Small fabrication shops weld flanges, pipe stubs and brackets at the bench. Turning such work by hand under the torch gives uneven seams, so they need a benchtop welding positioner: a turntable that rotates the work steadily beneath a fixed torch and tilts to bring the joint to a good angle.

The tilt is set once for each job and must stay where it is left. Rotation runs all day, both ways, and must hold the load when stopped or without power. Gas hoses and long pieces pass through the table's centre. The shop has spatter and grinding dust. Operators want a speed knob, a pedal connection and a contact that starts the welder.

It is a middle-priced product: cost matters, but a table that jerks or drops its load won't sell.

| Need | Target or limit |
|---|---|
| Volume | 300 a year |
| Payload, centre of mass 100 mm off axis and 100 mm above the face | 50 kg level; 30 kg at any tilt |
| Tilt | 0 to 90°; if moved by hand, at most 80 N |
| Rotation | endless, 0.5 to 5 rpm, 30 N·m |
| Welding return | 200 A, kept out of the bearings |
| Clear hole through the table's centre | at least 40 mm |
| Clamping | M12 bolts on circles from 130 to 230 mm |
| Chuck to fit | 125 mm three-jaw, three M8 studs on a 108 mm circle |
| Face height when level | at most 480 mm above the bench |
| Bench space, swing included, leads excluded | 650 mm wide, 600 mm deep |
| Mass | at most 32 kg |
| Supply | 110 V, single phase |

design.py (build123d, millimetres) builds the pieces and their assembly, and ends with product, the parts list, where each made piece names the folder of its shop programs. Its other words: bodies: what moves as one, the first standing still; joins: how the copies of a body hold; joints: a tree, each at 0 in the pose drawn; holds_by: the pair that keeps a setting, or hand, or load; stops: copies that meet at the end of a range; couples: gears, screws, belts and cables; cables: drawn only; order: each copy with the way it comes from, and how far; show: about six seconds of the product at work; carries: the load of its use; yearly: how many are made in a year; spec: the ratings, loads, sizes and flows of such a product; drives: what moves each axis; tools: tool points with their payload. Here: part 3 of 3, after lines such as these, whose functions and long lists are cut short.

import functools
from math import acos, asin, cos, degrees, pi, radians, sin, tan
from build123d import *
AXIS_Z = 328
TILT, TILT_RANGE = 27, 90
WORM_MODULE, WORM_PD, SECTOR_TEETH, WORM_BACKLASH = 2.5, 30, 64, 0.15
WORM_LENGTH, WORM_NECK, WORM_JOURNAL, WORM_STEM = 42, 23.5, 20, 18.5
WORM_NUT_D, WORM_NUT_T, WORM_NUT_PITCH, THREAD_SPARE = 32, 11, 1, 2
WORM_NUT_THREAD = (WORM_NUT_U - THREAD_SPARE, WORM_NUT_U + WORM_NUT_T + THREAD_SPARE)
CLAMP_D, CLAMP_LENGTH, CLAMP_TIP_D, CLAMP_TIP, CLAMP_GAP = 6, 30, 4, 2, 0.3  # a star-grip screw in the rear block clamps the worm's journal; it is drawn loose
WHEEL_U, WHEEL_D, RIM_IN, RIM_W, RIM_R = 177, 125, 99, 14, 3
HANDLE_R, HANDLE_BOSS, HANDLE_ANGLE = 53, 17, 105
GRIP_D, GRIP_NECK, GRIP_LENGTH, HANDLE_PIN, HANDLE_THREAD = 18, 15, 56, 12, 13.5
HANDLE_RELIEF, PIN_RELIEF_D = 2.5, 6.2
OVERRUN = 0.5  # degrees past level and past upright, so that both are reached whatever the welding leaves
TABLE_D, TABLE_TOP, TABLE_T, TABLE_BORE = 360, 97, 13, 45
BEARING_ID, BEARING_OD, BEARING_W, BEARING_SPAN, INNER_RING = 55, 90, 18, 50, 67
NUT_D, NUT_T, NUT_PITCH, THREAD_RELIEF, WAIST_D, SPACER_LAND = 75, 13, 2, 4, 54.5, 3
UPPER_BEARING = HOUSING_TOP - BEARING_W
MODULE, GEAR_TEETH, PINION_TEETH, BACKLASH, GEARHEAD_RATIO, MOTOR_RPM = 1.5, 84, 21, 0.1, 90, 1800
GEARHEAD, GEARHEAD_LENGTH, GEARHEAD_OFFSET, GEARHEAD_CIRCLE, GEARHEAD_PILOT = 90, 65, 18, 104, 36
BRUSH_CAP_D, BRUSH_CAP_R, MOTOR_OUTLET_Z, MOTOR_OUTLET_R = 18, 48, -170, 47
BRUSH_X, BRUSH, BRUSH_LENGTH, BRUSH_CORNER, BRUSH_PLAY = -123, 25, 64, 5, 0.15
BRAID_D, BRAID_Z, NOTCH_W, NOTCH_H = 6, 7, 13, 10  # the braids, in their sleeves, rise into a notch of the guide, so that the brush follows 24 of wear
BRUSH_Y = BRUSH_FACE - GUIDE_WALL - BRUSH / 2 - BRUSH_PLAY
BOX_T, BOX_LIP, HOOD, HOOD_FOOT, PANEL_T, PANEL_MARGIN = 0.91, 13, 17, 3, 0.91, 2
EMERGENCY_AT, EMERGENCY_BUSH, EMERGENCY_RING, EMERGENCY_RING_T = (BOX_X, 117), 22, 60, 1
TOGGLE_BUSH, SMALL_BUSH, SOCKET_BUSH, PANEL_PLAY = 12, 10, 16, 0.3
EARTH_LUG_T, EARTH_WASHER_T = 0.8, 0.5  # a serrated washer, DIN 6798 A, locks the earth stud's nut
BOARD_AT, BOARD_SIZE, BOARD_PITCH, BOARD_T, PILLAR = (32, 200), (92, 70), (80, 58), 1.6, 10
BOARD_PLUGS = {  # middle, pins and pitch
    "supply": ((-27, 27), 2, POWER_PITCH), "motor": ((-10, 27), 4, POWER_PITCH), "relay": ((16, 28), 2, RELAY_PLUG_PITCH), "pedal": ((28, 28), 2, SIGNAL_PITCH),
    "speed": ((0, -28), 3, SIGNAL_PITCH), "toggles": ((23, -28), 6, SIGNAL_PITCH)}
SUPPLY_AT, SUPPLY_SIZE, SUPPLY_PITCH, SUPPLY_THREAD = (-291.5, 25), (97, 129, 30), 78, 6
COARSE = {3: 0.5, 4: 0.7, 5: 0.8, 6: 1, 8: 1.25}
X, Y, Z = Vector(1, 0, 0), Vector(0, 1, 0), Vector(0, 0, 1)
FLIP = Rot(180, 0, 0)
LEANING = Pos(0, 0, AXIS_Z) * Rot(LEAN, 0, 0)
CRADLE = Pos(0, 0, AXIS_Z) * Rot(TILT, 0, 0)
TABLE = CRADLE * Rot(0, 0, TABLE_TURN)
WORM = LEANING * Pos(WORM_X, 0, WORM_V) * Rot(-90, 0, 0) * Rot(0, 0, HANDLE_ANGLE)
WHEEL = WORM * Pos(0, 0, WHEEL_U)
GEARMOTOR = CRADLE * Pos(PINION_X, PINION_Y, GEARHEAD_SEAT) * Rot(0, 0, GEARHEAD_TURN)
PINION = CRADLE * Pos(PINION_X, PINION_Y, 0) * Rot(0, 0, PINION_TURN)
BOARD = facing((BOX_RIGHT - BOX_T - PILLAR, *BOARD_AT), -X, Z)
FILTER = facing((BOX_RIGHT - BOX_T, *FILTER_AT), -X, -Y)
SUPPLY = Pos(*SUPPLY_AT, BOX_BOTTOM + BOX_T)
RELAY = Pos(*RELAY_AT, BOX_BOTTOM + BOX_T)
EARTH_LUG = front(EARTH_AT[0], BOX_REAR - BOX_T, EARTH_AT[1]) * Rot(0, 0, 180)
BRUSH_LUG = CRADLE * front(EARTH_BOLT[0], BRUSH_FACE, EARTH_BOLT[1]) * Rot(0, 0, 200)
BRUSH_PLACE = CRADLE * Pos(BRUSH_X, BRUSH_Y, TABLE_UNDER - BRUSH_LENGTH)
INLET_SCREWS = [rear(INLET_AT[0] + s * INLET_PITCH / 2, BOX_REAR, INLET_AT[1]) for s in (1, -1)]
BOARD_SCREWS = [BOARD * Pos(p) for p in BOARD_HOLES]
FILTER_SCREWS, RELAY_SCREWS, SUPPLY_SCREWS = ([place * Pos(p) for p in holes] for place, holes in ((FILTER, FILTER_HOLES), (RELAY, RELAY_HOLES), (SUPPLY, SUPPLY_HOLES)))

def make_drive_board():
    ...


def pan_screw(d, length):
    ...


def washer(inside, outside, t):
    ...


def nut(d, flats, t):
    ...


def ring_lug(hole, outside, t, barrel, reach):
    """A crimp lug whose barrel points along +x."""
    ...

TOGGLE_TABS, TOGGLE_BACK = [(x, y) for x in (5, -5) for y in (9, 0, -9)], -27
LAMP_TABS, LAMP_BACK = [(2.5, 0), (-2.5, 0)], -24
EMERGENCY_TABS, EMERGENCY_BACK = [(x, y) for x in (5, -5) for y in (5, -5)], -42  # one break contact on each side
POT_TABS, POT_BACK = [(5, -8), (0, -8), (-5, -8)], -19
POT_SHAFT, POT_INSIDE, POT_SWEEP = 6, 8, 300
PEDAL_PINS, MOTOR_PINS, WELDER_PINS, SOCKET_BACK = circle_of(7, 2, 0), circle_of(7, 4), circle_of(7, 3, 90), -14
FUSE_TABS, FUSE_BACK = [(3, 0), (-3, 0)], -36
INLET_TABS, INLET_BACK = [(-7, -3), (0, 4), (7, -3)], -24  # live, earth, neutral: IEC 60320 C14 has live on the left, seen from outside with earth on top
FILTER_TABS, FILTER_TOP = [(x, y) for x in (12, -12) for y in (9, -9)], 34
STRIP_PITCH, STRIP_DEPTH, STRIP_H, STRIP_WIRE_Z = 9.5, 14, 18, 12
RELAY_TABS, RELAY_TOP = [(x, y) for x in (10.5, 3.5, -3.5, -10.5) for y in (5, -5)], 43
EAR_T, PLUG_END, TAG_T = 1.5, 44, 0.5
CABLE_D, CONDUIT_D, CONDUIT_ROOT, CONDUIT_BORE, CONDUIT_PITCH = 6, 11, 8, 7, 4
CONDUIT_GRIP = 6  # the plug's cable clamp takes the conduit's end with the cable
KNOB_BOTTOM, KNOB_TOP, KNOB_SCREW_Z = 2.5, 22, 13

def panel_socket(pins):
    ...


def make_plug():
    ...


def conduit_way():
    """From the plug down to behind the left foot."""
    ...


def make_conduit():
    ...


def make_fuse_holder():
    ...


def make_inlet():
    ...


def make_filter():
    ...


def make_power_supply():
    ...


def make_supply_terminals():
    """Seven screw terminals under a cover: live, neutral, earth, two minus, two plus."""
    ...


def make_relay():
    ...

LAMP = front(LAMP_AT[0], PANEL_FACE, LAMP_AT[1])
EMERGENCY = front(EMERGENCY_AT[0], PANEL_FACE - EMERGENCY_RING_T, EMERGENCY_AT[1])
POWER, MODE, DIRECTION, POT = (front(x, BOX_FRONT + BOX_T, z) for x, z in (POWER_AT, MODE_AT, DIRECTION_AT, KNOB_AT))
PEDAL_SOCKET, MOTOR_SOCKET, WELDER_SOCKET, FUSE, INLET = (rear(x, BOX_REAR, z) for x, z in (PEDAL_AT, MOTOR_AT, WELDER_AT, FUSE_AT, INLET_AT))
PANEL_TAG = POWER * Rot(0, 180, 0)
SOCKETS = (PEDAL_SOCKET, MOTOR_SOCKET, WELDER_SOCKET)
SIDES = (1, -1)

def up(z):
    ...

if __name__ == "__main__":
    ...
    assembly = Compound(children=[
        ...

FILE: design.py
        MOTOR_SOCKET * panel_socket(MOTOR_PINS),  # Motor socket-1
        WELDER_SOCKET * panel_socket(WELDER_PINS),  # Welder socket-1
        *[place * FLIP * up(BOX_T) * nut(SOCKET_BUSH, 19, 3) for place in SOCKETS],  # Socket nut
        MOTOR_SOCKET * make_plug(),  # Motor plug-1
        make_conduit(),  # Conduit-1
        FUSE * make_fuse_holder(),  # Fuse holder-1
        FUSE * FLIP * up(BOX_T) * nut(TOGGLE_BUSH, 15, 2.5),  # Fuse nut-1
        INLET * make_inlet(),  # Mains inlet-1
        *[place * up(3) * pan_screw(3, 8) for place in INLET_SCREWS],  # Inlet screw
        *[place * FLIP * up(BOX_T) * nut(3, 5.5, 2.4) for place in INLET_SCREWS],  # Inlet nut
        EARTH_LUG * ring_lug(4.3, 8, EARTH_LUG_T, 5, 14),  # Earth lug-1
        EARTH_LUG * FLIP * up(BOX_T) * pan_screw(4, 8),  # Earth screw-1
        EARTH_LUG * up(EARTH_LUG_T) * washer(4.3, 8, EARTH_WASHER_T),  # Earth lock washer-1
        EARTH_LUG * up(EARTH_LUG_T + EARTH_WASHER_T) * nut(4, 7, 3.2),  # Earth nut-1
        FILTER * make_filter(),  # Mains filter-1
        *[place * FLIP * up(BOX_T) * pan_screw(4, 8) for place in FILTER_SCREWS],  # Filter screw
        *[place * up(EAR_T) * nut(4, 7, 3.2) for place in FILTER_SCREWS],  # Filter nut
        SUPPLY * make_power_supply(),  # Power supply-1
        SUPPLY * make_supply_terminals(),  # Supply terminals-1
        *[place * FLIP * up(BOX_T) * pan_screw(3, 5) for place in SUPPLY_SCREWS],  # Supply screw
        RELAY * make_relay(),  # Run relay-1
        *[place * FLIP * up(BOX_T) * pan_screw(3, 6) for place in RELAY_SCREWS],  # Relay screw
        *[place * up(EAR_T) * nut(3, 5.5, 2.4) for place in RELAY_SCREWS],  # Relay nut
        *[place * FLIP * nut(3, 5.5, PILLAR) for place in BOARD_SCREWS],  # Board pillar
        *[place * FLIP * up(PILLAR + BOX_T) * pan_screw(3, 5) for place in BOARD_SCREWS],  # Pillar screw
        BOARD * make_drive_board(),  # Drive board-1
        *[place * up(BOARD_T) * pan_screw(3, 6) for place in BOARD_SCREWS],  # Board screw
    ])

# ---------------------------------------------------------------- product

ORANGE, BLACK, BLACKENED, ALU = "#f4481c paint", "black paint", "blackened steel", "aluminium"
S235, C45, FREE, DC01, BRONZE = "mild steel S235", "steel C45", "free-cutting steel 11SMnPb30", "steel DC01", "phosphor bronze"
GEARMOTOR_NAME = "DC gearmotor, 24 V 120 W 1800 rpm permanent-magnet motor with spring-applied brake 24 V 6 W 0.5 N m and 90:1 spur gearbox for 20 N m, 90 frame"
SUPPLY_NAME = "enclosed switching power supply, 85 to 264 V AC in, 24 V 4.5 A out, 129x97x30, with overload cut-out and terminal cover"
POT_NAME = "potentiometer 5k 2 W linear, 300 degrees, insulated 6 mm shaft"
NEEDLE_NAME = "needle thrust bearing AXK 2035 with two LS 2035 washers, 20x35x7.5"
KNOB_NAME = "fluted control knob 29 mm with aluminium cap, for a 6 mm shaft"

MADE = {
    "Foot": (S235, ORANGE), "Foot pad": (S235, ORANGE), "Right plate": (S235, ORANGE), "Left plate": (S235, ORANGE),
    "Tie rod": (FREE, BLACKENED), "Trunnion boss": (C45, BLACKENED), "Trunnion bush": (BRONZE, "bronze"), "Stop pin": (C45, BLACKENED),
    "Worm block": (S235, BLACKENED), "Thrust block": (S235, BLACKENED), "Worm bush": (BRONZE, "bronze"), "Thrust bush": (BRONZE, "bronze"), "Worm": (C45, "steel"),
    "Handwheel": ("aluminium A356", ALU), "Handle grip": ("aluminium 6061-T6", ALU), "Handle pin": (FREE, "zinc steel"),
    "Cradle deck": (S235, BLACK), "Cradle end": (S235, BLACK), "Stop lug": (S235, BLACK), "Front wall": (S235, BLACK), "Rear wall": (S235, BLACK), "Cradle pan": ("aluminium 5052-H32", BLACK),
    "Right trunnion": (C45, BLACKENED), "Left trunnion": (C45, BLACKENED), "Sector": ("cast iron", BLACKENED),
    "Dial": ("aluminium 5052-H32", "#eceef0 anodised aluminium"), "Trunnion cap": (S235, ORANGE),
    "Spindle housing": ("aluminium 6061-T6", ALU), "Inner spacer": (S235, "steel"), "Gear spacer": (S235, "steel"),
    "Spindle": (C45, BLACKENED), "Table gear": (C45, "steel"), "Pinion": (C45, "steel"), "Gear guard": (DC01, BLACK), "Table": (C45, BLACKENED),
    "Brush insulator": ("phenolic laminate", "#c98a1e plastic"), "Brush plate": ("aluminium 6061-T6", "#1c1c1e anodised aluminium"), "Brush guide": ("aluminium 6061-T6", ALU),
    "Spring seat": (DC01, "zinc steel"), "Spring cap": ("PTFE", "white plastic"), "Brush spring": ("stainless steel 304", "stainless steel"), "Insulating sleeve": ("phenolic laminate", "#6b4423 plastic"),
    "Standoff": (FREE, BLACKENED), "Box case": (DC01, ORANGE), "Box cover": (DC01, ORANGE), "Front panel": ("aluminium 5052-H32", ALU), "Drive board": ("FR4", "green plastic")}


def thread(male, d, pitch, start, end):
    return {"male": male, "d": d, "pitch": pitch, "from": [0, 0, start], "to": [0, 0, end]}


def unit(name, finish, grams, *threads, material=None):
    return {"bought": name, "finish": finish, "grams": grams, **({"threads": list(threads)} if threads else {}), **({"material": material} if material else {})}


def toggle_unit(name):
    return unit(name, "chrome", 28, thread(True, TOGGLE_BUSH, 0.75, 0, 10))


def panel_nut_unit(d, pitch, t):
    return unit(f"panel nut M{d}x{pitch}", "chrome", d / 8, thread(False, d, pitch, 0, t), material="brass")


BLACK_SCREWS = {
    "Rod screw": "ISO4762 M8x20", "Boss screw": "ISO4762 M6x12", "Stop screw": "ISO4762 M8x12", "Block screw": "ISO4762 M8x16", "Wheel screw": "ISO4762 M6x12",
    "Pan screw": "ISO7380 M4x6", "Sector screw": "ISO4762 M6x40", "Trunnion screw": "ISO4762 M6x10", "Dial screw": "ISO4762 M8x16", "Housing screw": "ISO4762 M6x16",
    "Motor screw": "ISO4762 M6x80", "Pinion screw": "ISO4026 M4x4", "Guard screw": "ISO4762 M4x6", "Brush screw": "ISO4762 M6x30",
    "Guide screw": "ISO10642 M4x20", "Seat screw": "ISO4762 M4x10", "Return bolt": "ISO4762 M8x20", "Standoff screw": "ISO4762 M6x12", "Case screw": "ISO4762 M6x12", "Knob screw": "ISO4026 M4x6"}
BRIGHT_PARTS = {
    "Rod washer": "ISO7089 M8", "Block washer": "ISO7089 M8", "Dial washer": "ISO7089 M8", "Return washer": "ISO7089 M8", "Brush washer": "ISO7089 M6", "Case washer": "ISO7089 M6", "Standoff washer": "ISO7089 M6",
    "Pan nut": "CLINCH M4", "Brush nut": "CLINCH M6", "Sector dowel": "ISO2338 6x40", "Trunnion dowel": "ISO2338 6x16", "Cover screw": "TAPPING 3.5x6.5",
    "Inlet screw": "ISO7045 M3x8", "Inlet nut": "ISO4032 M3", "Earth screw": "ISO7045 M4x8", "Earth nut": "ISO4032 M4", "Filter screw": "ISO7045 M4x8", "Filter nut": "ISO4032 M4",
    "Supply screw": "ISO7045 M3x5", "Relay screw": "ISO7045 M3x6", "Relay nut": "ISO4032 M3", "Pillar screw": "ISO7045 M3x5", "Board screw": "ISO7045 M3x6"}
UNITS = {
    "Wheel key": unit("parallel key DIN 6885 A 5x5x20", "steel", 4, material="steel"),
    "Pinion key": unit("parallel key DIN 6885 A 5x5x20", "steel", 4, material="steel"),
    "Gear key": unit("parallel key DIN 6885 A 8x7x18", "steel", 7, material="steel"),
    "Wheel washer": unit("washer DIN 440 6.6x22x2", "zinc steel", 5, material="steel"),
    "Clamp screw": unit("star-grip screw M6x30 with 2 mm brass tip, 32 mm grip", "black plastic", 18, thread(True, CLAMP_D, COARSE[6], 0, -CLAMP_LENGTH)),
    "Dowel sleeve": unit("ground dowel sleeve 10x8.2x6", "steel", 1, material="steel"),
    "Thrust bearing race": unit(NEEDLE_NAME, "steel", 24, material="steel"), "Thrust bearing seat": unit(NEEDLE_NAME, "steel", 14, material="steel"),
    "Thrust ring": unit("hardened thrust washer LS 2035, 20x35x2.75", "steel", 14, material="steel"),
    "Disc spring": {**unit("bearing preload disc spring 34.6x20.4x0.4, 1.1 high when free, 120 N", BLACKENED, 2, material="spring steel"), "flexible": True},
    "Worm nut": unit("self-locking shaft nut GUK M20x1", "zinc steel", 35, thread(False, WORM_JOURNAL, WORM_NUT_PITCH, 0, WORM_NUT_T), material="steel"),
    "Table screw": unit("low-head socket screw DIN 7984 M8x16, 10.9", BLACKENED, 9, thread(True, 8, COARSE[8], 0, -16), material="steel"),
    "Trunnion shim": unit("shim ring DIN 988 25x35x0.5", "steel", 2, material="steel"),
    "Return spacer": unit("spacer washer 8.4x17x2", "copper", 3, material="copper"),
    "Return lock washer": unit("conical lock washer DIN 6796 8.4x18x2, pulled flat", "zinc steel", 3, material="steel"),
    "Bearing outer ring": unit("deep groove ball bearing 6011-2RS 55x90x18", "steel", 250, material="steel"),
    "Bearing inner ring": unit("deep groove ball bearing 6011-2RS 55x90x18", "steel", 135, material="steel"),
    "Locknut": unit("self-locking shaft nut GUK M55x2", "zinc steel", 180, thread(False, BEARING_ID, NUT_PITCH, 0, NUT_T), material="steel"),
    "Motor": unit(GEARMOTOR_NAME, BLACK, 2500), "Gearhead": unit(GEARMOTOR_NAME, "grey paint", 1000), "Output shaft": unit(GEARMOTOR_NAME, "steel", 120, material="steel"),
    "Brush": unit("copper-graphite earth brush 25x25x64, 200 A, with twin braids of 12.5 mm2 in clear silicone sleeves", "copper", 210),
    "Brush lug": unit("copper crimp lug 25 mm2 M8", "tin", 12, material="copper"),
    "Panel earth tag": unit("toothed earth tag 12 mm, for 1.5 mm2", "tin", 2, material="brass"),
    "Earth lug": unit("ring crimp lug 2.5 mm2 M4", "tin", 1, material="copper"),
    "Earth lock washer": unit("serrated lock washer DIN 6798 A 4.3x8x0.5, pulled flat", "zinc steel", 0.2, material="steel"),
    "Power switch": toggle_unit("toggle switch DPDT 250 V 10 A"), "Mode switch": toggle_unit("toggle switch DPDT, centre off, 28 V DC 3 A"),
    "Reversing switch": toggle_unit("toggle switch DPDT, centre off, 28 V DC 3 A"),
    "Switch nut": panel_nut_unit(TOGGLE_BUSH, 0.75, 2.5), "Fuse nut": panel_nut_unit(TOGGLE_BUSH, 0.75, 2.5),
    "Small nut": panel_nut_unit(SMALL_BUSH, 0.75, 2.5), "Socket nut": panel_nut_unit(SOCKET_BUSH, 1, 3),
    "Pilot lamp": unit("LED pilot lamp 24 V 0.3 W", "#d01020 plastic", 5, thread(True, SMALL_BUSH, 0.75, 0, -12)),
    "Emergency button": unit("emergency stop button for a 22 mm hole, latching, turned to release, 40 mm head, 2 break contacts 250 V 10 A", "#d01020 plastic", 50, thread(True, EMERGENCY_BUSH, 1.5, 0, -12)),
    "Emergency ring": unit("yellow backing ring 60 mm for a 22 mm emergency stop button", "yellow plastic", 3),
    "Emergency nut": unit("panel nut M22x1.5", "chrome", 8, thread(False, EMERGENCY_BUSH, 1.5, 0, 4), material="brass"),
    "Potentiometer": unit(POT_NAME, "zinc steel", 24, thread(True, SMALL_BUSH, 0.75, 0, 7)), "Potentiometer shaft": unit(POT_NAME, "black plastic", 1),
    "Knob": unit(KNOB_NAME, "black plastic", 10, {"male": False, "d": 4, "pitch": 0.7, "from": [0, -3, KNOB_SCREW_Z], "to": [0, -12, KNOB_SCREW_Z]}), "Knob cap": unit(KNOB_NAME, ALU, 1),
    **{name: unit(f"round panel socket GX16, {len(pins)} pins, 7 A", "chrome", 10, thread(True, SOCKET_BUSH, 1, 9, -8))
       for name, pins in (("Pedal socket", PEDAL_PINS), ("Motor socket", MOTOR_PINS), ("Welder socket", WELDER_PINS))},
    "Motor plug": unit("round cable plug GX16, 4 pins, 7 A, with cable clamp", "chrome", 16, thread(False, SOCKET_BUSH, 1, 3, 9)),
    "Conduit": {**unit("corrugated cable conduit, polypropylene, 7 bore, 11 outside", "black plastic", 6, material="PP"), "flexible": True},
    "Fuse holder": unit("panel fuse holder 5x20 with 5 A fuse, 250 V", "black plastic", 8, thread(True, TOGGLE_BUSH, 0.75, 0, -12)),
    "Mains inlet": unit("appliance inlet IEC 60320 C14 250 V 10 A", "black plastic", 12),
    "Mains filter": unit("two-wire mains filter 250 V 6 A, potted in a plastic case", "grey plastic", 70),
    "Power supply": unit(SUPPLY_NAME, ALU, 325, *({"male": False, "d": 3, "pitch": COARSE[3], "from": [0, s * SUPPLY_PITCH / 2, 0], "to": [0, s * SUPPLY_PITCH / 2, SUPPLY_THREAD]} for s in SIDES)),
    "Supply terminals": unit(SUPPLY_NAME, "black plastic", 15),
    "Run relay": unit("flange relay, 2 changeover contacts 10 A, coil 24 V DC 0.9 W with diode", "#d9a441 plastic", 40),
    "Board pillar": unit("hexagon spacer M3x10, tapped through", "brass", 2, thread(False, 3, 0.5, 0, PILLAR), material="brass")}

pieces = {
    **{name: {"folder": name.lower().replace(" ", "_"), "material": material, "finish": finish} for name, (material, finish) in MADE.items()},
    **{name: {"bought": size, "finish": BLACKENED} for name, size in BLACK_SCREWS.items()},
    **{name: {"bought": size} for name, size in BRIGHT_PARTS.items()}, **UNITS}
pieces["Handle pin"]["threads"] = [thread(True, 8, COARSE[8], -HANDLE_RELIEF, -HANDLE_THREAD)]
pieces["Worm"]["threads"] = [thread(True, WORM_JOURNAL, WORM_NUT_PITCH, *WORM_NUT_THREAD[::-1])]
pieces["Handwheel"]["threads"] = [{"male": False, "d": 8, "pitch": COARSE[8], "from": [HANDLE_R, 0, RIM_W / 2], "to": [HANDLE_R, 0, -RIM_W / 2]}]


def copies(name, count, first=1):
    return [f"{name}-{k}" for k in range(first, first + count)]


def point(place, *xyz):
    return [round(v, 3) for v in (place * Pos(*xyz)).position] if xyz else [round(v, 3) for v in place.position]


def way(place, direction=Z):
    return [round(v, 6) for v in (place * Pos(direction)).position - place.position]


def put(names, direction=None, travel=40):
    step = {"put": [names] if isinstance(names, str) else names}
    return step if direction is None else {**step, "from": list(direction), "travel": travel}


def fitted(name, steps, direction=None, travel=40):
    """A group that is built aside, and the step that puts it on."""
    return [{"group": name, "steps": steps}, put("@" + name, direction, travel)]


UP, DOWN, FORE, AFT = way(CRADLE), way(CRADLE, -Z), way(CRADLE, -Y), way(CRADLE, Y)
ALONG_WORM, AGAINST_WORM = way(WORM), way(WORM, -Z)


def side_frame(k, name, plate):
    out = X * SIDES[k - 1]
    return [put(f"Foot-{k}"), put(copies("Foot pad", 2, 2 * k - 1), -Z, 10), put(plate, Z, 20),
            *fitted(name + " boss", [put(f"Trunnion boss-{k}"), put(f"Trunnion bush-{k}", -out, 25)], out, 30), put(copies("Boss screw", 4, 4 * k - 3), -out, 20)]


# The spindle is built on the bench, flange down. The upper bearing and the housing go on warm; a flat ring presses the lower bearing home by both its rings.
spindle_steps = [
    put("Spindle-1"), put("Gear key-1", way(TABLE, X), 12), put("Table gear-1", DOWN, 115), put("Gear spacer-1", DOWN, 95),
    put(["Bearing outer ring-2", "Bearing inner ring-2"], DOWN, 90), put("Inner spacer-1", DOWN, 70), put("Spindle housing-1", DOWN, 90),
    put(["Bearing outer ring-1", "Bearing inner ring-1"], DOWN, 40), put("Locknut-1", DOWN, 30)]
# The brush goes into its guide from below, with its braids under the notch.
brush_steps = [
    put("Brush plate-1"), put("Brush guide-1", FORE, 10), put(copies("Guide screw", 2), AFT, 25), put("Brush-1", DOWN, 45),
    put("Spring cap-2", DOWN, 10), put("Brush spring-1", DOWN, 15), put("Spring cap-1", DOWN, 15), put("Spring seat-1", DOWN, 35), put(copies("Seat screw", 2), FORE, 15)]
cradle_steps = [
    put("Cradle deck-1"), put(copies("Cradle end", 2), DOWN, 20), put("Front wall-1", FORE, 20), put("Rear wall-1", AFT, 20), put(copies("Stop lug", 2), -X, 10), put(copies("Brush nut", 2), AFT, 10),
    put("Left trunnion-1", -X, 15), put(copies("Trunnion dowel", 2), -X, 25), put(copies("Trunnion screw", 4), -X, 25),
    put("Right trunnion-1", X, 15), put("Sector-1", X, 65), put(copies("Sector dowel", 2), X, 50), put(copies("Sector screw", 4), X, 50),
    put("Trunnion shim-1", X, 30), put("Trunnion shim-2", -X, 30),
    *fitted("spindle", spindle_steps, UP, 85), put(copies("Housing screw", 4), DOWN, 25),
    *fitted("gearmotor", [put(["Gearhead-1", "Motor-1", "Output shaft-1"]), put("Pinion key-1", way(PINION, X), 10)], DOWN, 130), put(copies("Motor screw", 4), DOWN, 170),
    put("Pinion-1", UP, 40), put("Pinion screw-1", way(PINION, -X), 10), put("Gear guard-1", UP, 55), put(copies("Guard screw", 4), UP, 12),
    *fitted("pan", [put("Cradle pan-1"), put(copies("Pan nut", 2), FORE, 8), put(copies("Pan nut", 2, 3), AFT, 8)], DOWN, 195),
    put(copies("Pan screw", 2), AFT, 15), put(copies("Pan screw", 2, 3), FORE, 15), put("Brush insulator-1", FORE, 10), *fitted("brush holder", brush_steps, FORE, 20),
    put(copies("Insulating sleeve", 2), FORE, 20), put(copies("Brush washer", 2), FORE, 10), put(copies("Brush screw", 2), FORE, 35),
    put("Brush lug-1", FORE, 10), put("Return spacer-1", FORE, 10), put("Return washer-1", FORE, 10), put("Return lock washer-1", FORE, 10), put("Return bolt-1", FORE, 25)]
# The nut is run up until the disc spring is flat, and eased a twentieth of a turn.
worm_steps = [
    put("Worm-1"), put(["Thrust bearing race-1", "Thrust bearing seat-1"], ALONG_WORM, 165),
    *fitted("rear block", [put("Thrust block-1"), put("Thrust bush-1", ALONG_WORM, 60)], ALONG_WORM, 185),
    put("Thrust ring-1", ALONG_WORM, 130), put("Disc spring-1", ALONG_WORM, 130), put("Worm nut-1", ALONG_WORM, 130)]


def block_fixings(first):
    return [put(copies(name, 2, first), X, 25) for name in ("Dowel sleeve", "Block washer", "Block screw")]


box_steps = [
    put("Box case-1"), put(copies("Standoff", 3), X, 10), put(copies("Case washer", 3), -X, 10), put(copies("Case screw", 3), -X, 20),
    put("Front panel-1", -Y, 10), put("Panel earth tag-1", Y, 10), put(["Power switch-1", "Mode switch-1", "Reversing switch-1", "Potentiometer-1", "Potentiometer shaft-1"], Y, 30), put([*copies("Switch nut", 3), "Small nut-1"], -Y, 30),
    put("Emergency ring-1", -Y, 10), put("Emergency button-1", -Y, 50), put("Emergency nut-1", Y, 50),
    put("Pilot lamp-1", -Y, 30), put("Small nut-2", Y, 30), put(["Knob-1", "Knob cap-1"], -Y, 25), put("Knob screw-1", -Z, 15),
    put(["Pedal socket-1", "Motor socket-1", "Welder socket-1", "Fuse holder-1", "Mains inlet-1"], Y, 45), put([*copies("Socket nut", 3), "Fuse nut-1"], -Y, 40),
    put([*copies("Inlet screw", 2), "Earth screw-1"], Y, 15), put(copies("Inlet nut", 2), -Y, 40), put("Earth lug-1", -Y, 10), put("Earth lock washer-1", -Y, 10), put("Earth nut-1", -Y, 10),
    {"put": ["Power supply-1", "Supply terminals-1"], "path": [[0, 5, 5], [-130, 0, 0]]}, put("Run relay-1", Z, 20),
    put([*copies("Supply screw", 2), *copies("Relay screw", 2)], -Z, 12), put(copies("Relay nut", 2), Z, 10),
    put("Mains filter-1", -X, 20), put(copies("Filter screw", 2), X, 12), put(copies("Filter nut", 2), -X, 10),
    put(copies("Board pillar", 4), -X, 10), put(copies("Pillar screw", 4), X, 10), put("Drive board-1", -X, 20), put(copies("Board screw", 4), -X, 12),
    put("Box cover-1", -X, 130), put(copies("Cover screw", 2), Z, 12), put(copies("Cover screw", 2, 3), Y, 12), put(copies("Cover screw", 2, 5), -Z, 12),
    put(copies("Cover screw", 2, 7), -X, 12)]
# The screws of handwheel, handle, pinion, motor, sector, trunnions and stop go in with thread locker. Bushes and teeth are greased as they are fitted.
order = [
    *side_frame(2, "left", "Left plate-1"), put("Stop pin-1", X, 10), put("Stop screw-1", -X, 25),
    put(copies("Tie rod", 2), X, 10), put(copies("Rod washer", 2, 3), -X, 10), put(copies("Rod screw", 2, 3), -X, 25),
    *fitted("cradle", cradle_steps, X, 50), *fitted("right frame", side_frame(1, "right", "Right plate-1"), X, 50),
    put(copies("Rod washer", 2), X, 10), put(copies("Rod screw", 2), X, 25),
    {"group": "worm", "steps": worm_steps}, {"put": ["@worm"], "path": [way(LEANING, Z * -30), way(LEANING, Y * 260)]},
    *block_fixings(1), *fitted("front block", [put("Worm block-1"), put("Worm bush-1", ALONG_WORM, 30)], AGAINST_WORM, 40), *block_fixings(3), put("Clamp screw-1", X, 35), put("Wheel key-1", way(WORM, X), 10),
    *fitted("handwheel", [put("Handwheel-1"), put("Handle grip-1", ALONG_WORM, 10), put("Handle pin-1", ALONG_WORM, 75)], ALONG_WORM, 40),
    put("Wheel washer-1", ALONG_WORM, 10), put("Wheel screw-1", ALONG_WORM, 20), put("Table-1", UP, 20), put(copies("Table screw", 4), UP, 30),
    put("Dial-1", X, 15), put("Dial washer-1", X, 15), put("Dial screw-1", X, 25), put("Trunnion cap-1", -X, 15), put("Dial washer-2", -X, 15), put("Dial screw-2", -X, 25),
    *fitted("control box", box_steps, -X, 30), put(copies("Standoff washer", 3), X, 5), put(copies("Standoff screw", 3), X, 14),
    *fitted("motor lead", [put("Motor plug-1"), put("Conduit-1", Y, 10)], Y, 15)]


def terminals(place, spots, z):
    """Each terminal's tip and the way that its wire leaves."""
    return [(point(place, *p, z), way(place, Z if z > 0 else -Z)) for p in spots]

def board_plug(name):
    (x, y), pins, pitch = BOARD_PLUGS[name]
    return terminals(BOARD, [(x + pitch * (k - (pins - 1) / 2), y) for k in range(pins)], BOARD_T)


def wire(colour, start, end, *via, d=2, body="frame"):
    return {"d": d, "finish": colour, "through": [[body, *start], *([body, list(p), list(q)] for p, q in via), [body, end[0], [-v for v in end[1]]]]}


def from_supply(colour, terminal, end, *via):
    """A wire that leaves one of the power supply's terminals and turns upward."""
    x, y = (terminal - 3) * STRIP_PITCH, SUPPLY_SIZE[1] / 2
    return wire(colour, (point(SUPPLY, x, y, STRIP_WIRE_Z), list(Y)), end, (point(SUPPLY, x, y + 18, STRIP_WIRE_Z + 22), Z), *via)


inlet_l, inlet_pe, inlet_n = terminals(INLET, INLET_TABS, INLET_BACK)
fuse_tabs, lamp_tabs, pot_tabs = terminals(FUSE, FUSE_TABS, FUSE_BACK), terminals(LAMP, LAMP_TABS, LAMP_BACK), terminals(POT, POT_TABS, POT_BACK)
power_tabs, mode_tabs, reverse_tabs = (terminals(place, TOGGLE_TABS, TOGGLE_BACK) for place in (POWER * up(-TAG_T), MODE, DIRECTION))
pedal_pins, motor_pins, welder_pins = (terminals(place, pins, SOCKET_BACK) for place, pins in zip(SOCKETS, (PEDAL_PINS, MOTOR_PINS, WELDER_PINS)))
filter_tabs = terminals(FILTER, FILTER_TABS, FILTER_TOP)
emergency_tabs = terminals(EMERGENCY, EMERGENCY_TABS, EMERGENCY_BACK)
_, _, weld_contact, _, weld_common, _, coil_plus, coil_minus = terminals(RELAY, RELAY_TABS, RELAY_TOP)
(board_minus, board_plus), motor_plug, relay_plug, pedal_plug, speed_plug, toggle_plug = map(board_plug, BOARD_PLUGS)
earth_ends = [(point(EARTH_LUG, 14, s * 1.2, 1.8), way(EARTH_LUG, X)) for s in SIDES]
LIVE, NEUTRAL, EARTH, MINUS, MOTOR_MINUS, MOTOR_PLUS, PLUS = range(7)
BROWN, BLUE, GREEN, RED, DARK, YELLOW, WHITE = (c + " plastic" for c in ("brown", "blue", "green", "red", "black", "yellow", "white"))

# Mains, 110 V AC, 5 A fuse: inlet, fuse, two-pole power switch, filter, two-pole emergency button, power supply; 0.75 mm2, terminals sleeved.
# Earth: inlet to the panel's tag and to the stud on the case, on to the power supply, and through the standoffs to the frame.
#   The coat is masked under the stud, the tag, the standoffs and the cover's screws.
#   The motor runs on a separated 24 V, so its cable has no earth core for welding current to stray into.
# Power, 24 V 4.5 A from the power supply: the board and the pilot lamp.
# Armature, up to 22 V either way from the board's full bridge, which holds the speed by the back EMF, driving or braking, and limits the current to 3.7 A;
#   and the brake's coil, 24 V 0.25 A from a switch on the board: four cores of 0.75 mm2, middle socket, motor cable.
# Logic, 5 V 20 mA from the board's regulator: speed potentiometer and the first pole of the mode toggle (weld, set up, pedal) and of the reversing toggle
#   (forward, stop, reverse), which carries no armature current. The pedal (upper socket) switches 24 V 7 mA into an optocoupler.
# Welder's start (lower socket): the relay's contact. Its coil, 24 V 40 mA, is fed through the second pole of both toggles, so that it is dead at set up
#   and at stop, and the board pulls it in only while the table turns. After a loss of power nothing starts until the reversing toggle has been at stop.
# Welding return, 200 A: table, brush, two sleeved braids of 12.5 mm2, return bolt. There is no encoder or fan.
# The mains lead, the pedal and the welder's two cables are plugged in by the user
cables = [
    wire(BROWN, inlet_l, fuse_tabs[0], ((-304, 166, 165), Z)),
    wire(BROWN, fuse_tabs[1], power_tabs[1], ((-290, 70, 268), -Y)),
    wire(BLUE, inlet_n, power_tabs[4], ((-317, 164, 150), Z), ((-306, 70, 258), -Y)),
    wire(BROWN, power_tabs[2], filter_tabs[0], ((-298, 80, 246), Y)),
    wire(BLUE, power_tabs[5], filter_tabs[1], ((-302, 80, 236), Y)),
    wire(BROWN, emergency_tabs[2], filter_tabs[2], ((-336, 60, 130), Y), ((-322, 140, 205), (0, 0.5, 0.85))),
    wire(BLUE, emergency_tabs[0], filter_tabs[3], ((-328, 60, 142), Y), ((-313, 140, 190), (0, 0.5, 0.85))),
    from_supply(BROWN, LIVE, emergency_tabs[3], ((-312, 60, 108), -Y)),
    from_supply(BLUE, NEUTRAL, emergency_tabs[1], ((-302, 60, 108), -Y)),
    wire(GREEN, inlet_pe, earth_ends[0], ((-290, 176, 82), X)),
    wire(GREEN, inlet_pe, (point(PANEL_TAG, 20, 0, 1.8), way(PANEL_TAG, X)), ((-338, 150, 150), (0, -0.6, 0.8)), ((-336, 40, 274), -Y), ((-301, -24, 262), -Y)),
    wire(GREEN, earth_ends[1], (point(SUPPLY, (EARTH - 3) * STRIP_PITCH, SUPPLY_SIZE[1] / 2, STRIP_WIRE_Z), list(Y)), ((-282, 200, 66), -Y), ((-266, 145, 64), -Y)),
    from_supply(RED, MOTOR_PLUS, board_plus, ((-280, 92, 160), (0.1, -0.8, 0.6))),
    from_supply(DARK, MOTOR_MINUS, board_minus, ((-286, 92, 154), (0.1, -0.8, 0.6))),
    from_supply(YELLOW, PLUS, lamp_tabs[0], ((-316, 40, 226), (0, -0.75, 0.65))),
    from_supply(WHITE, MINUS, lamp_tabs[1], ((-324, 40, 232), (0, -0.75, 0.65))),
    *(wire(colour, a, b, ((-284, 84, 184 + 4 * k), Y), ((-284, 150, 150 + 4 * k), (0.1, 0.9, -0.4))) for k, (colour, a, b) in enumerate(zip((RED, YELLOW, WHITE, DARK), motor_plug, motor_pins))),
    *(wire(YELLOW, a, b, ((-290, 90, 222 + 4 * k), Y), ((-288, 160, 184 + 4 * k), (0.2, 0.8, -0.55)), d=1.3) for k, (a, b) in enumerate(zip(pedal_plug, pedal_pins))),
    *(wire(colour, a, b, ((-288 - 3 * k, -10, 186), -Z), d=1.3) for k, (colour, a, b) in enumerate(zip((DARK, YELLOW, RED), speed_plug, pot_tabs))),
    *(wire(WHITE, a, b, ((-276, 0, 216 + 3 * k), (0, -1, 0)), d=1.3) for k, (a, b) in enumerate(zip(toggle_plug[:3], reverse_tabs[2::-1]))),
    *(wire(WHITE, a, b, ((-300, 2, 222 + 3 * k), -X), d=1.3) for k, (a, b) in enumerate(zip(toggle_plug[3:], mode_tabs[2::-1]))),
    wire(YELLOW, relay_plug[0], mode_tabs[4], ((-316, 30, 214), (-0.6, -0.8, 0)), d=1.3),
    *(wire(YELLOW, switch[5], switch[3], (point(place, TOGGLE_TABS[4][0] - 4, 0, TOGGLE_BACK - 8), Z), d=1.3) for switch, place in ((mode_tabs, MODE), (reverse_tabs, DIRECTION))),
    wire(YELLOW, mode_tabs[5], reverse_tabs[4], ((-302, -8, 206), X), d=1.3),
    wire(YELLOW, reverse_tabs[5], coil_plus, ((-298, 40, 186), (-0.2, 0.9, -0.3)), d=1.3),
    wire(WHITE, relay_plug[1], coil_minus, ((-300, 100, 186), (-0.2, 0.6, -0.75)), d=1.3),
    wire(WHITE, weld_common, welder_pins[0], ((-284, 172, 124), (0.6, 0.8, 0))),
    wire(WHITE, weld_contact, welder_pins[1], ((-279, 168, 118), (0.6, 0.8, 0))),
    # The braids hang in a loop, which gives the brush its travel; their sleeves keep the welding current off the holder's screws, which touch the cradle.
    *(wire("copper", (point(BRUSH_PLACE, BRUSH / 2, s * (BRAID_D + 0.2) / 2, BRAID_Z), list(X)), (point(BRUSH_LUG, 20, s * 2.6, 4), way(BRUSH_LUG, X)),
           (point(CRADLE, -88, BRUSH_Y + s * 3 - 8, 12), DOWN), (point(CRADLE, -104, BRUSH_Y + s * 3 - 8, -16), DOWN), d=BRAID_D, body="cradle") for s in SIDES),
    # The motor cable's loop is long enough for the upright table with the conduit left on the bench; it hangs free, and is drawn through fixed points
    {"d": CABLE_D, "finish": "black rubber", "through": [
        ["cradle", point(GEARMOTOR, -GEARHEAD_OFFSET, MOTOR_OUTLET_R, MOTOR_OUTLET_Z), way(GEARMOTOR, Y)],
        ["cradle", [-98, 240, 295], [-0.35, 0.93, 0.15]], ["frame", [-198, 340, 205], [-0.15, 0.2, -0.97]], ["frame", [-173, 334, 78], [0.1, -0.2, -1]],
        *(["frame", list(conduit_way() @ (k / 8)), list(-(conduit_way() % (k / 8)))] for k in range(8, 0, -1)), ["frame", point(MOTOR_SOCKET, 0, 0, PLUG_END - CONDUIT_GRIP), [0, -1, 0]]]}]

LEVEL, UPRIGHT = -TILT, TILT_RANGE - TILT
TILT_ENDS = [LEVEL - OVERRUN, UPRIGHT + OVERRUN]
CRADLE_PLATES = [*copies("Cradle end", 2), "Front wall-1", "Rear wall-1"]
product = {
    "name": "Benchtop welding positioner, 50 kg",
    "yearly": 300,
    "pieces": pieces,
    "bodies": {
        "frame": ["Foot-1"],
        "worm": ["Worm-1", "Thrust bearing race-1", "Thrust ring-1", "Disc spring-1", "Worm nut-1", "Wheel key-1", "Handwheel-1", "Wheel washer-1", "Wheel screw-1", "Handle pin-1"],
        "grip": ["Handle grip-1"],
        "knob": ["Potentiometer shaft-1", "Knob-1", "Knob cap-1", "Knob screw-1"],
        "cradle": [
            "Cradle deck-1", *CRADLE_PLATES, *copies("Stop lug", 2), *copies("Trunnion shim", 2), "Cradle pan-1", *copies("Pan nut", 4), *copies("Pan screw", 4), "Right trunnion-1", "Sector-1", *copies("Sector screw", 4), *copies("Sector dowel", 2),
            "Left trunnion-1", *copies("Trunnion screw", 4), *copies("Trunnion dowel", 2), "Dial-1", "Trunnion cap-1", *copies("Dial washer", 2), *copies("Dial screw", 2),
            "Spindle housing-1", *copies("Bearing outer ring", 2), *copies("Housing screw", 4), "Gearhead-1", "Motor-1", *copies("Motor screw", 4),
            "Gear guard-1", *copies("Guard screw", 4), *copies("Brush nut", 2), "Brush insulator-1", "Brush plate-1", *copies("Insulating sleeve", 2), *copies("Brush washer", 2),
            *copies("Brush screw", 2), "Brush guide-1", *copies("Guide screw", 2), "Spring seat-1", *copies("Seat screw", 2), *copies("Spring cap", 2), "Brush spring-1",
            "Brush lug-1", "Return spacer-1", "Return washer-1", "Return lock washer-1", "Return bolt-1",
            "Brush-1"],  # its spring moves it up its guide as it wears
        "table": ["Table-1", *copies("Table screw", 4), "Spindle-1", "Gear key-1", "Table gear-1", "Gear spacer-1", *copies("Bearing inner ring", 2), "Inner spacer-1", "Locknut-1"],
        "pinion": ["Output shaft-1", "Pinion key-1", "Pinion-1", "Pinion screw-1"]},
    "joins": [
        # MIG fillet welds, in a jig
        *([f"Foot pad-{k}", f"Foot-{(k + 1) // 2}", "weld"] for k in range(1, 5)), ["Right plate-1", "Foot-1", "weld"], ["Left plate-1", "Foot-2", "weld"],
        *([name, "Cradle deck-1", "weld"] for name in CRADLE_PLATES), *([end, wall, "weld"] for end in CRADLE_PLATES[:2] for wall in CRADLE_PLATES[2:]),
        *([name, "Cradle end-2", "weld"] for name in copies("Stop lug", 2)),
        *([f"Trunnion bush-{k}", f"Trunnion boss-{k}", "press"] for k in (1, 2)), ["Thrust bush-1", "Thrust block-1", "press"], ["Worm bush-1", "Worm block-1", "press"],
        *([name, "Spindle-1", "press"] for name in copies("Bearing inner ring", 2)), *([name, "Spindle housing-1", "press"] for name in copies("Bearing outer ring", 2)),
        *([name, "Cradle end-1", "press"] for name in copies("Sector dowel", 2)), *([name, "Cradle end-2", "press"] for name in copies("Trunnion dowel", 2)),
        ["Conduit-1", "Motor plug-1", "clamp"],
        # Clinch nuts: the sheet flows into their undercut as they are pressed in
        *([name, "Cradle pan-1", "press"] for name in copies("Pan nut", 4)), *([name, "Front wall-1", "press"] for name in copies("Brush nut", 2))],
    "joints": [
        {"name": "tilt", "type": "hinge", "on": "frame", "moves": "cradle", "at": [0, 0, AXIS_Z], "axis": [1, 0, 0], "range": TILT_ENDS, "holds_by": ["Sector-1", "Worm-1"]},
        {"name": "handwheel", "type": "hinge", "on": "frame", "moves": "worm", "at": point(WORM), "axis": ALONG_WORM, "range": [-SECTOR_TEETH * end for end in TILT_ENDS[::-1]]},
        {"name": "rotation", "type": "hinge", "on": "cradle", "moves": "table", "at": point(CRADLE, 0, 0, UPPER_BEARING), "axis": UP},
        {"name": "pinion", "type": "hinge", "on": "cradle", "moves": "pinion", "at": point(GEARMOTOR), "axis": UP},
        {"name": "grip", "type": "hinge", "on": "worm", "moves": "grip", "at": point(WHEEL, HANDLE_R, 0, RIM_W / 2), "axis": ALONG_WORM},
        {"name": "speed knob", "type": "hinge", "on": "frame", "moves": "knob", "at": point(POT), "axis": [0, 1, 0], "range": [-POT_SWEEP / 2, POT_SWEEP / 2],
         "holds_by": ["Potentiometer shaft-1", "Potentiometer-1"]}],
    "stops": [{"joint": "tilt", "at": at, "between": [lug, "Stop pin-1"]} for at, lug in zip(TILT_ENDS, copies("Stop lug", 2))],
    "couples": [
        {"follows": "tilt", "drive": "handwheel", "ratio": -1 / SECTOR_TEETH, "between": ["Sector-1", "Worm-1"]},
        {"follows": "pinion", "drive": "rotation", "ratio": -GEAR_TEETH / PINION_TEETH, "between": ["Pinion-1", "Table gear-1"]}],
    # 2.2 A give the rated torque at the table; the board's limit of 3.7 A gives the peak, which is the gearhead's 20 N m.
    # Stopped or without power, the motor's spring brake holds 0.5 N m x 360 = 180 N m at the table.
    "drives": [{"joint": "rotation", "by": ["Motor-1", "Output shaft-1"], "rated": 40, "peak": 75, "speed": 6 * MOTOR_RPM / GEARHEAD_RATIO * PINION_TEETH / GEAR_TEETH, "brake": True}],
    # 50 kg is the rating with the table level; upright it is 30 kg, 100 off the axis and 100 above the face
    "tools": [{"on": "Table-1", "at": point(CRADLE, 0, 0, TABLE_TOP), "payload_kg": 50}],
    "carries": [{"on": ["Table-1"], "newtons": 490}],
    "cables": cables,
    "order": order,
    "show": [
        {"move": {"handwheel": -LEVEL * SECTOR_TEETH}, "seconds": 1.2},
        {"move": {"speed knob": 90}, "seconds": 0.4},
        {"move": {"rotation": 120}, "seconds": 1.5, "steady": True},
        {"move": {"handwheel": -UPRIGHT * SECTOR_TEETH}, "seconds": 2.5},
        {"move": {"rotation": 360}, "seconds": 2, "steady": True},
        {"move": {"handwheel": 0}, "seconds": 1.5}],
    "spec": {
        "grams": 32000, "volts": 110, "watts": 120,
        "work": [{"drive": "handwheel", "by": "hand", "out": "tilt", "travel": TILT_RANGE, "newtons": 65000}],
        "loads": [{"joint": "tilt", "newton_metres": 65}, {"joint": "rotation", "newton_metres": 30}]}}
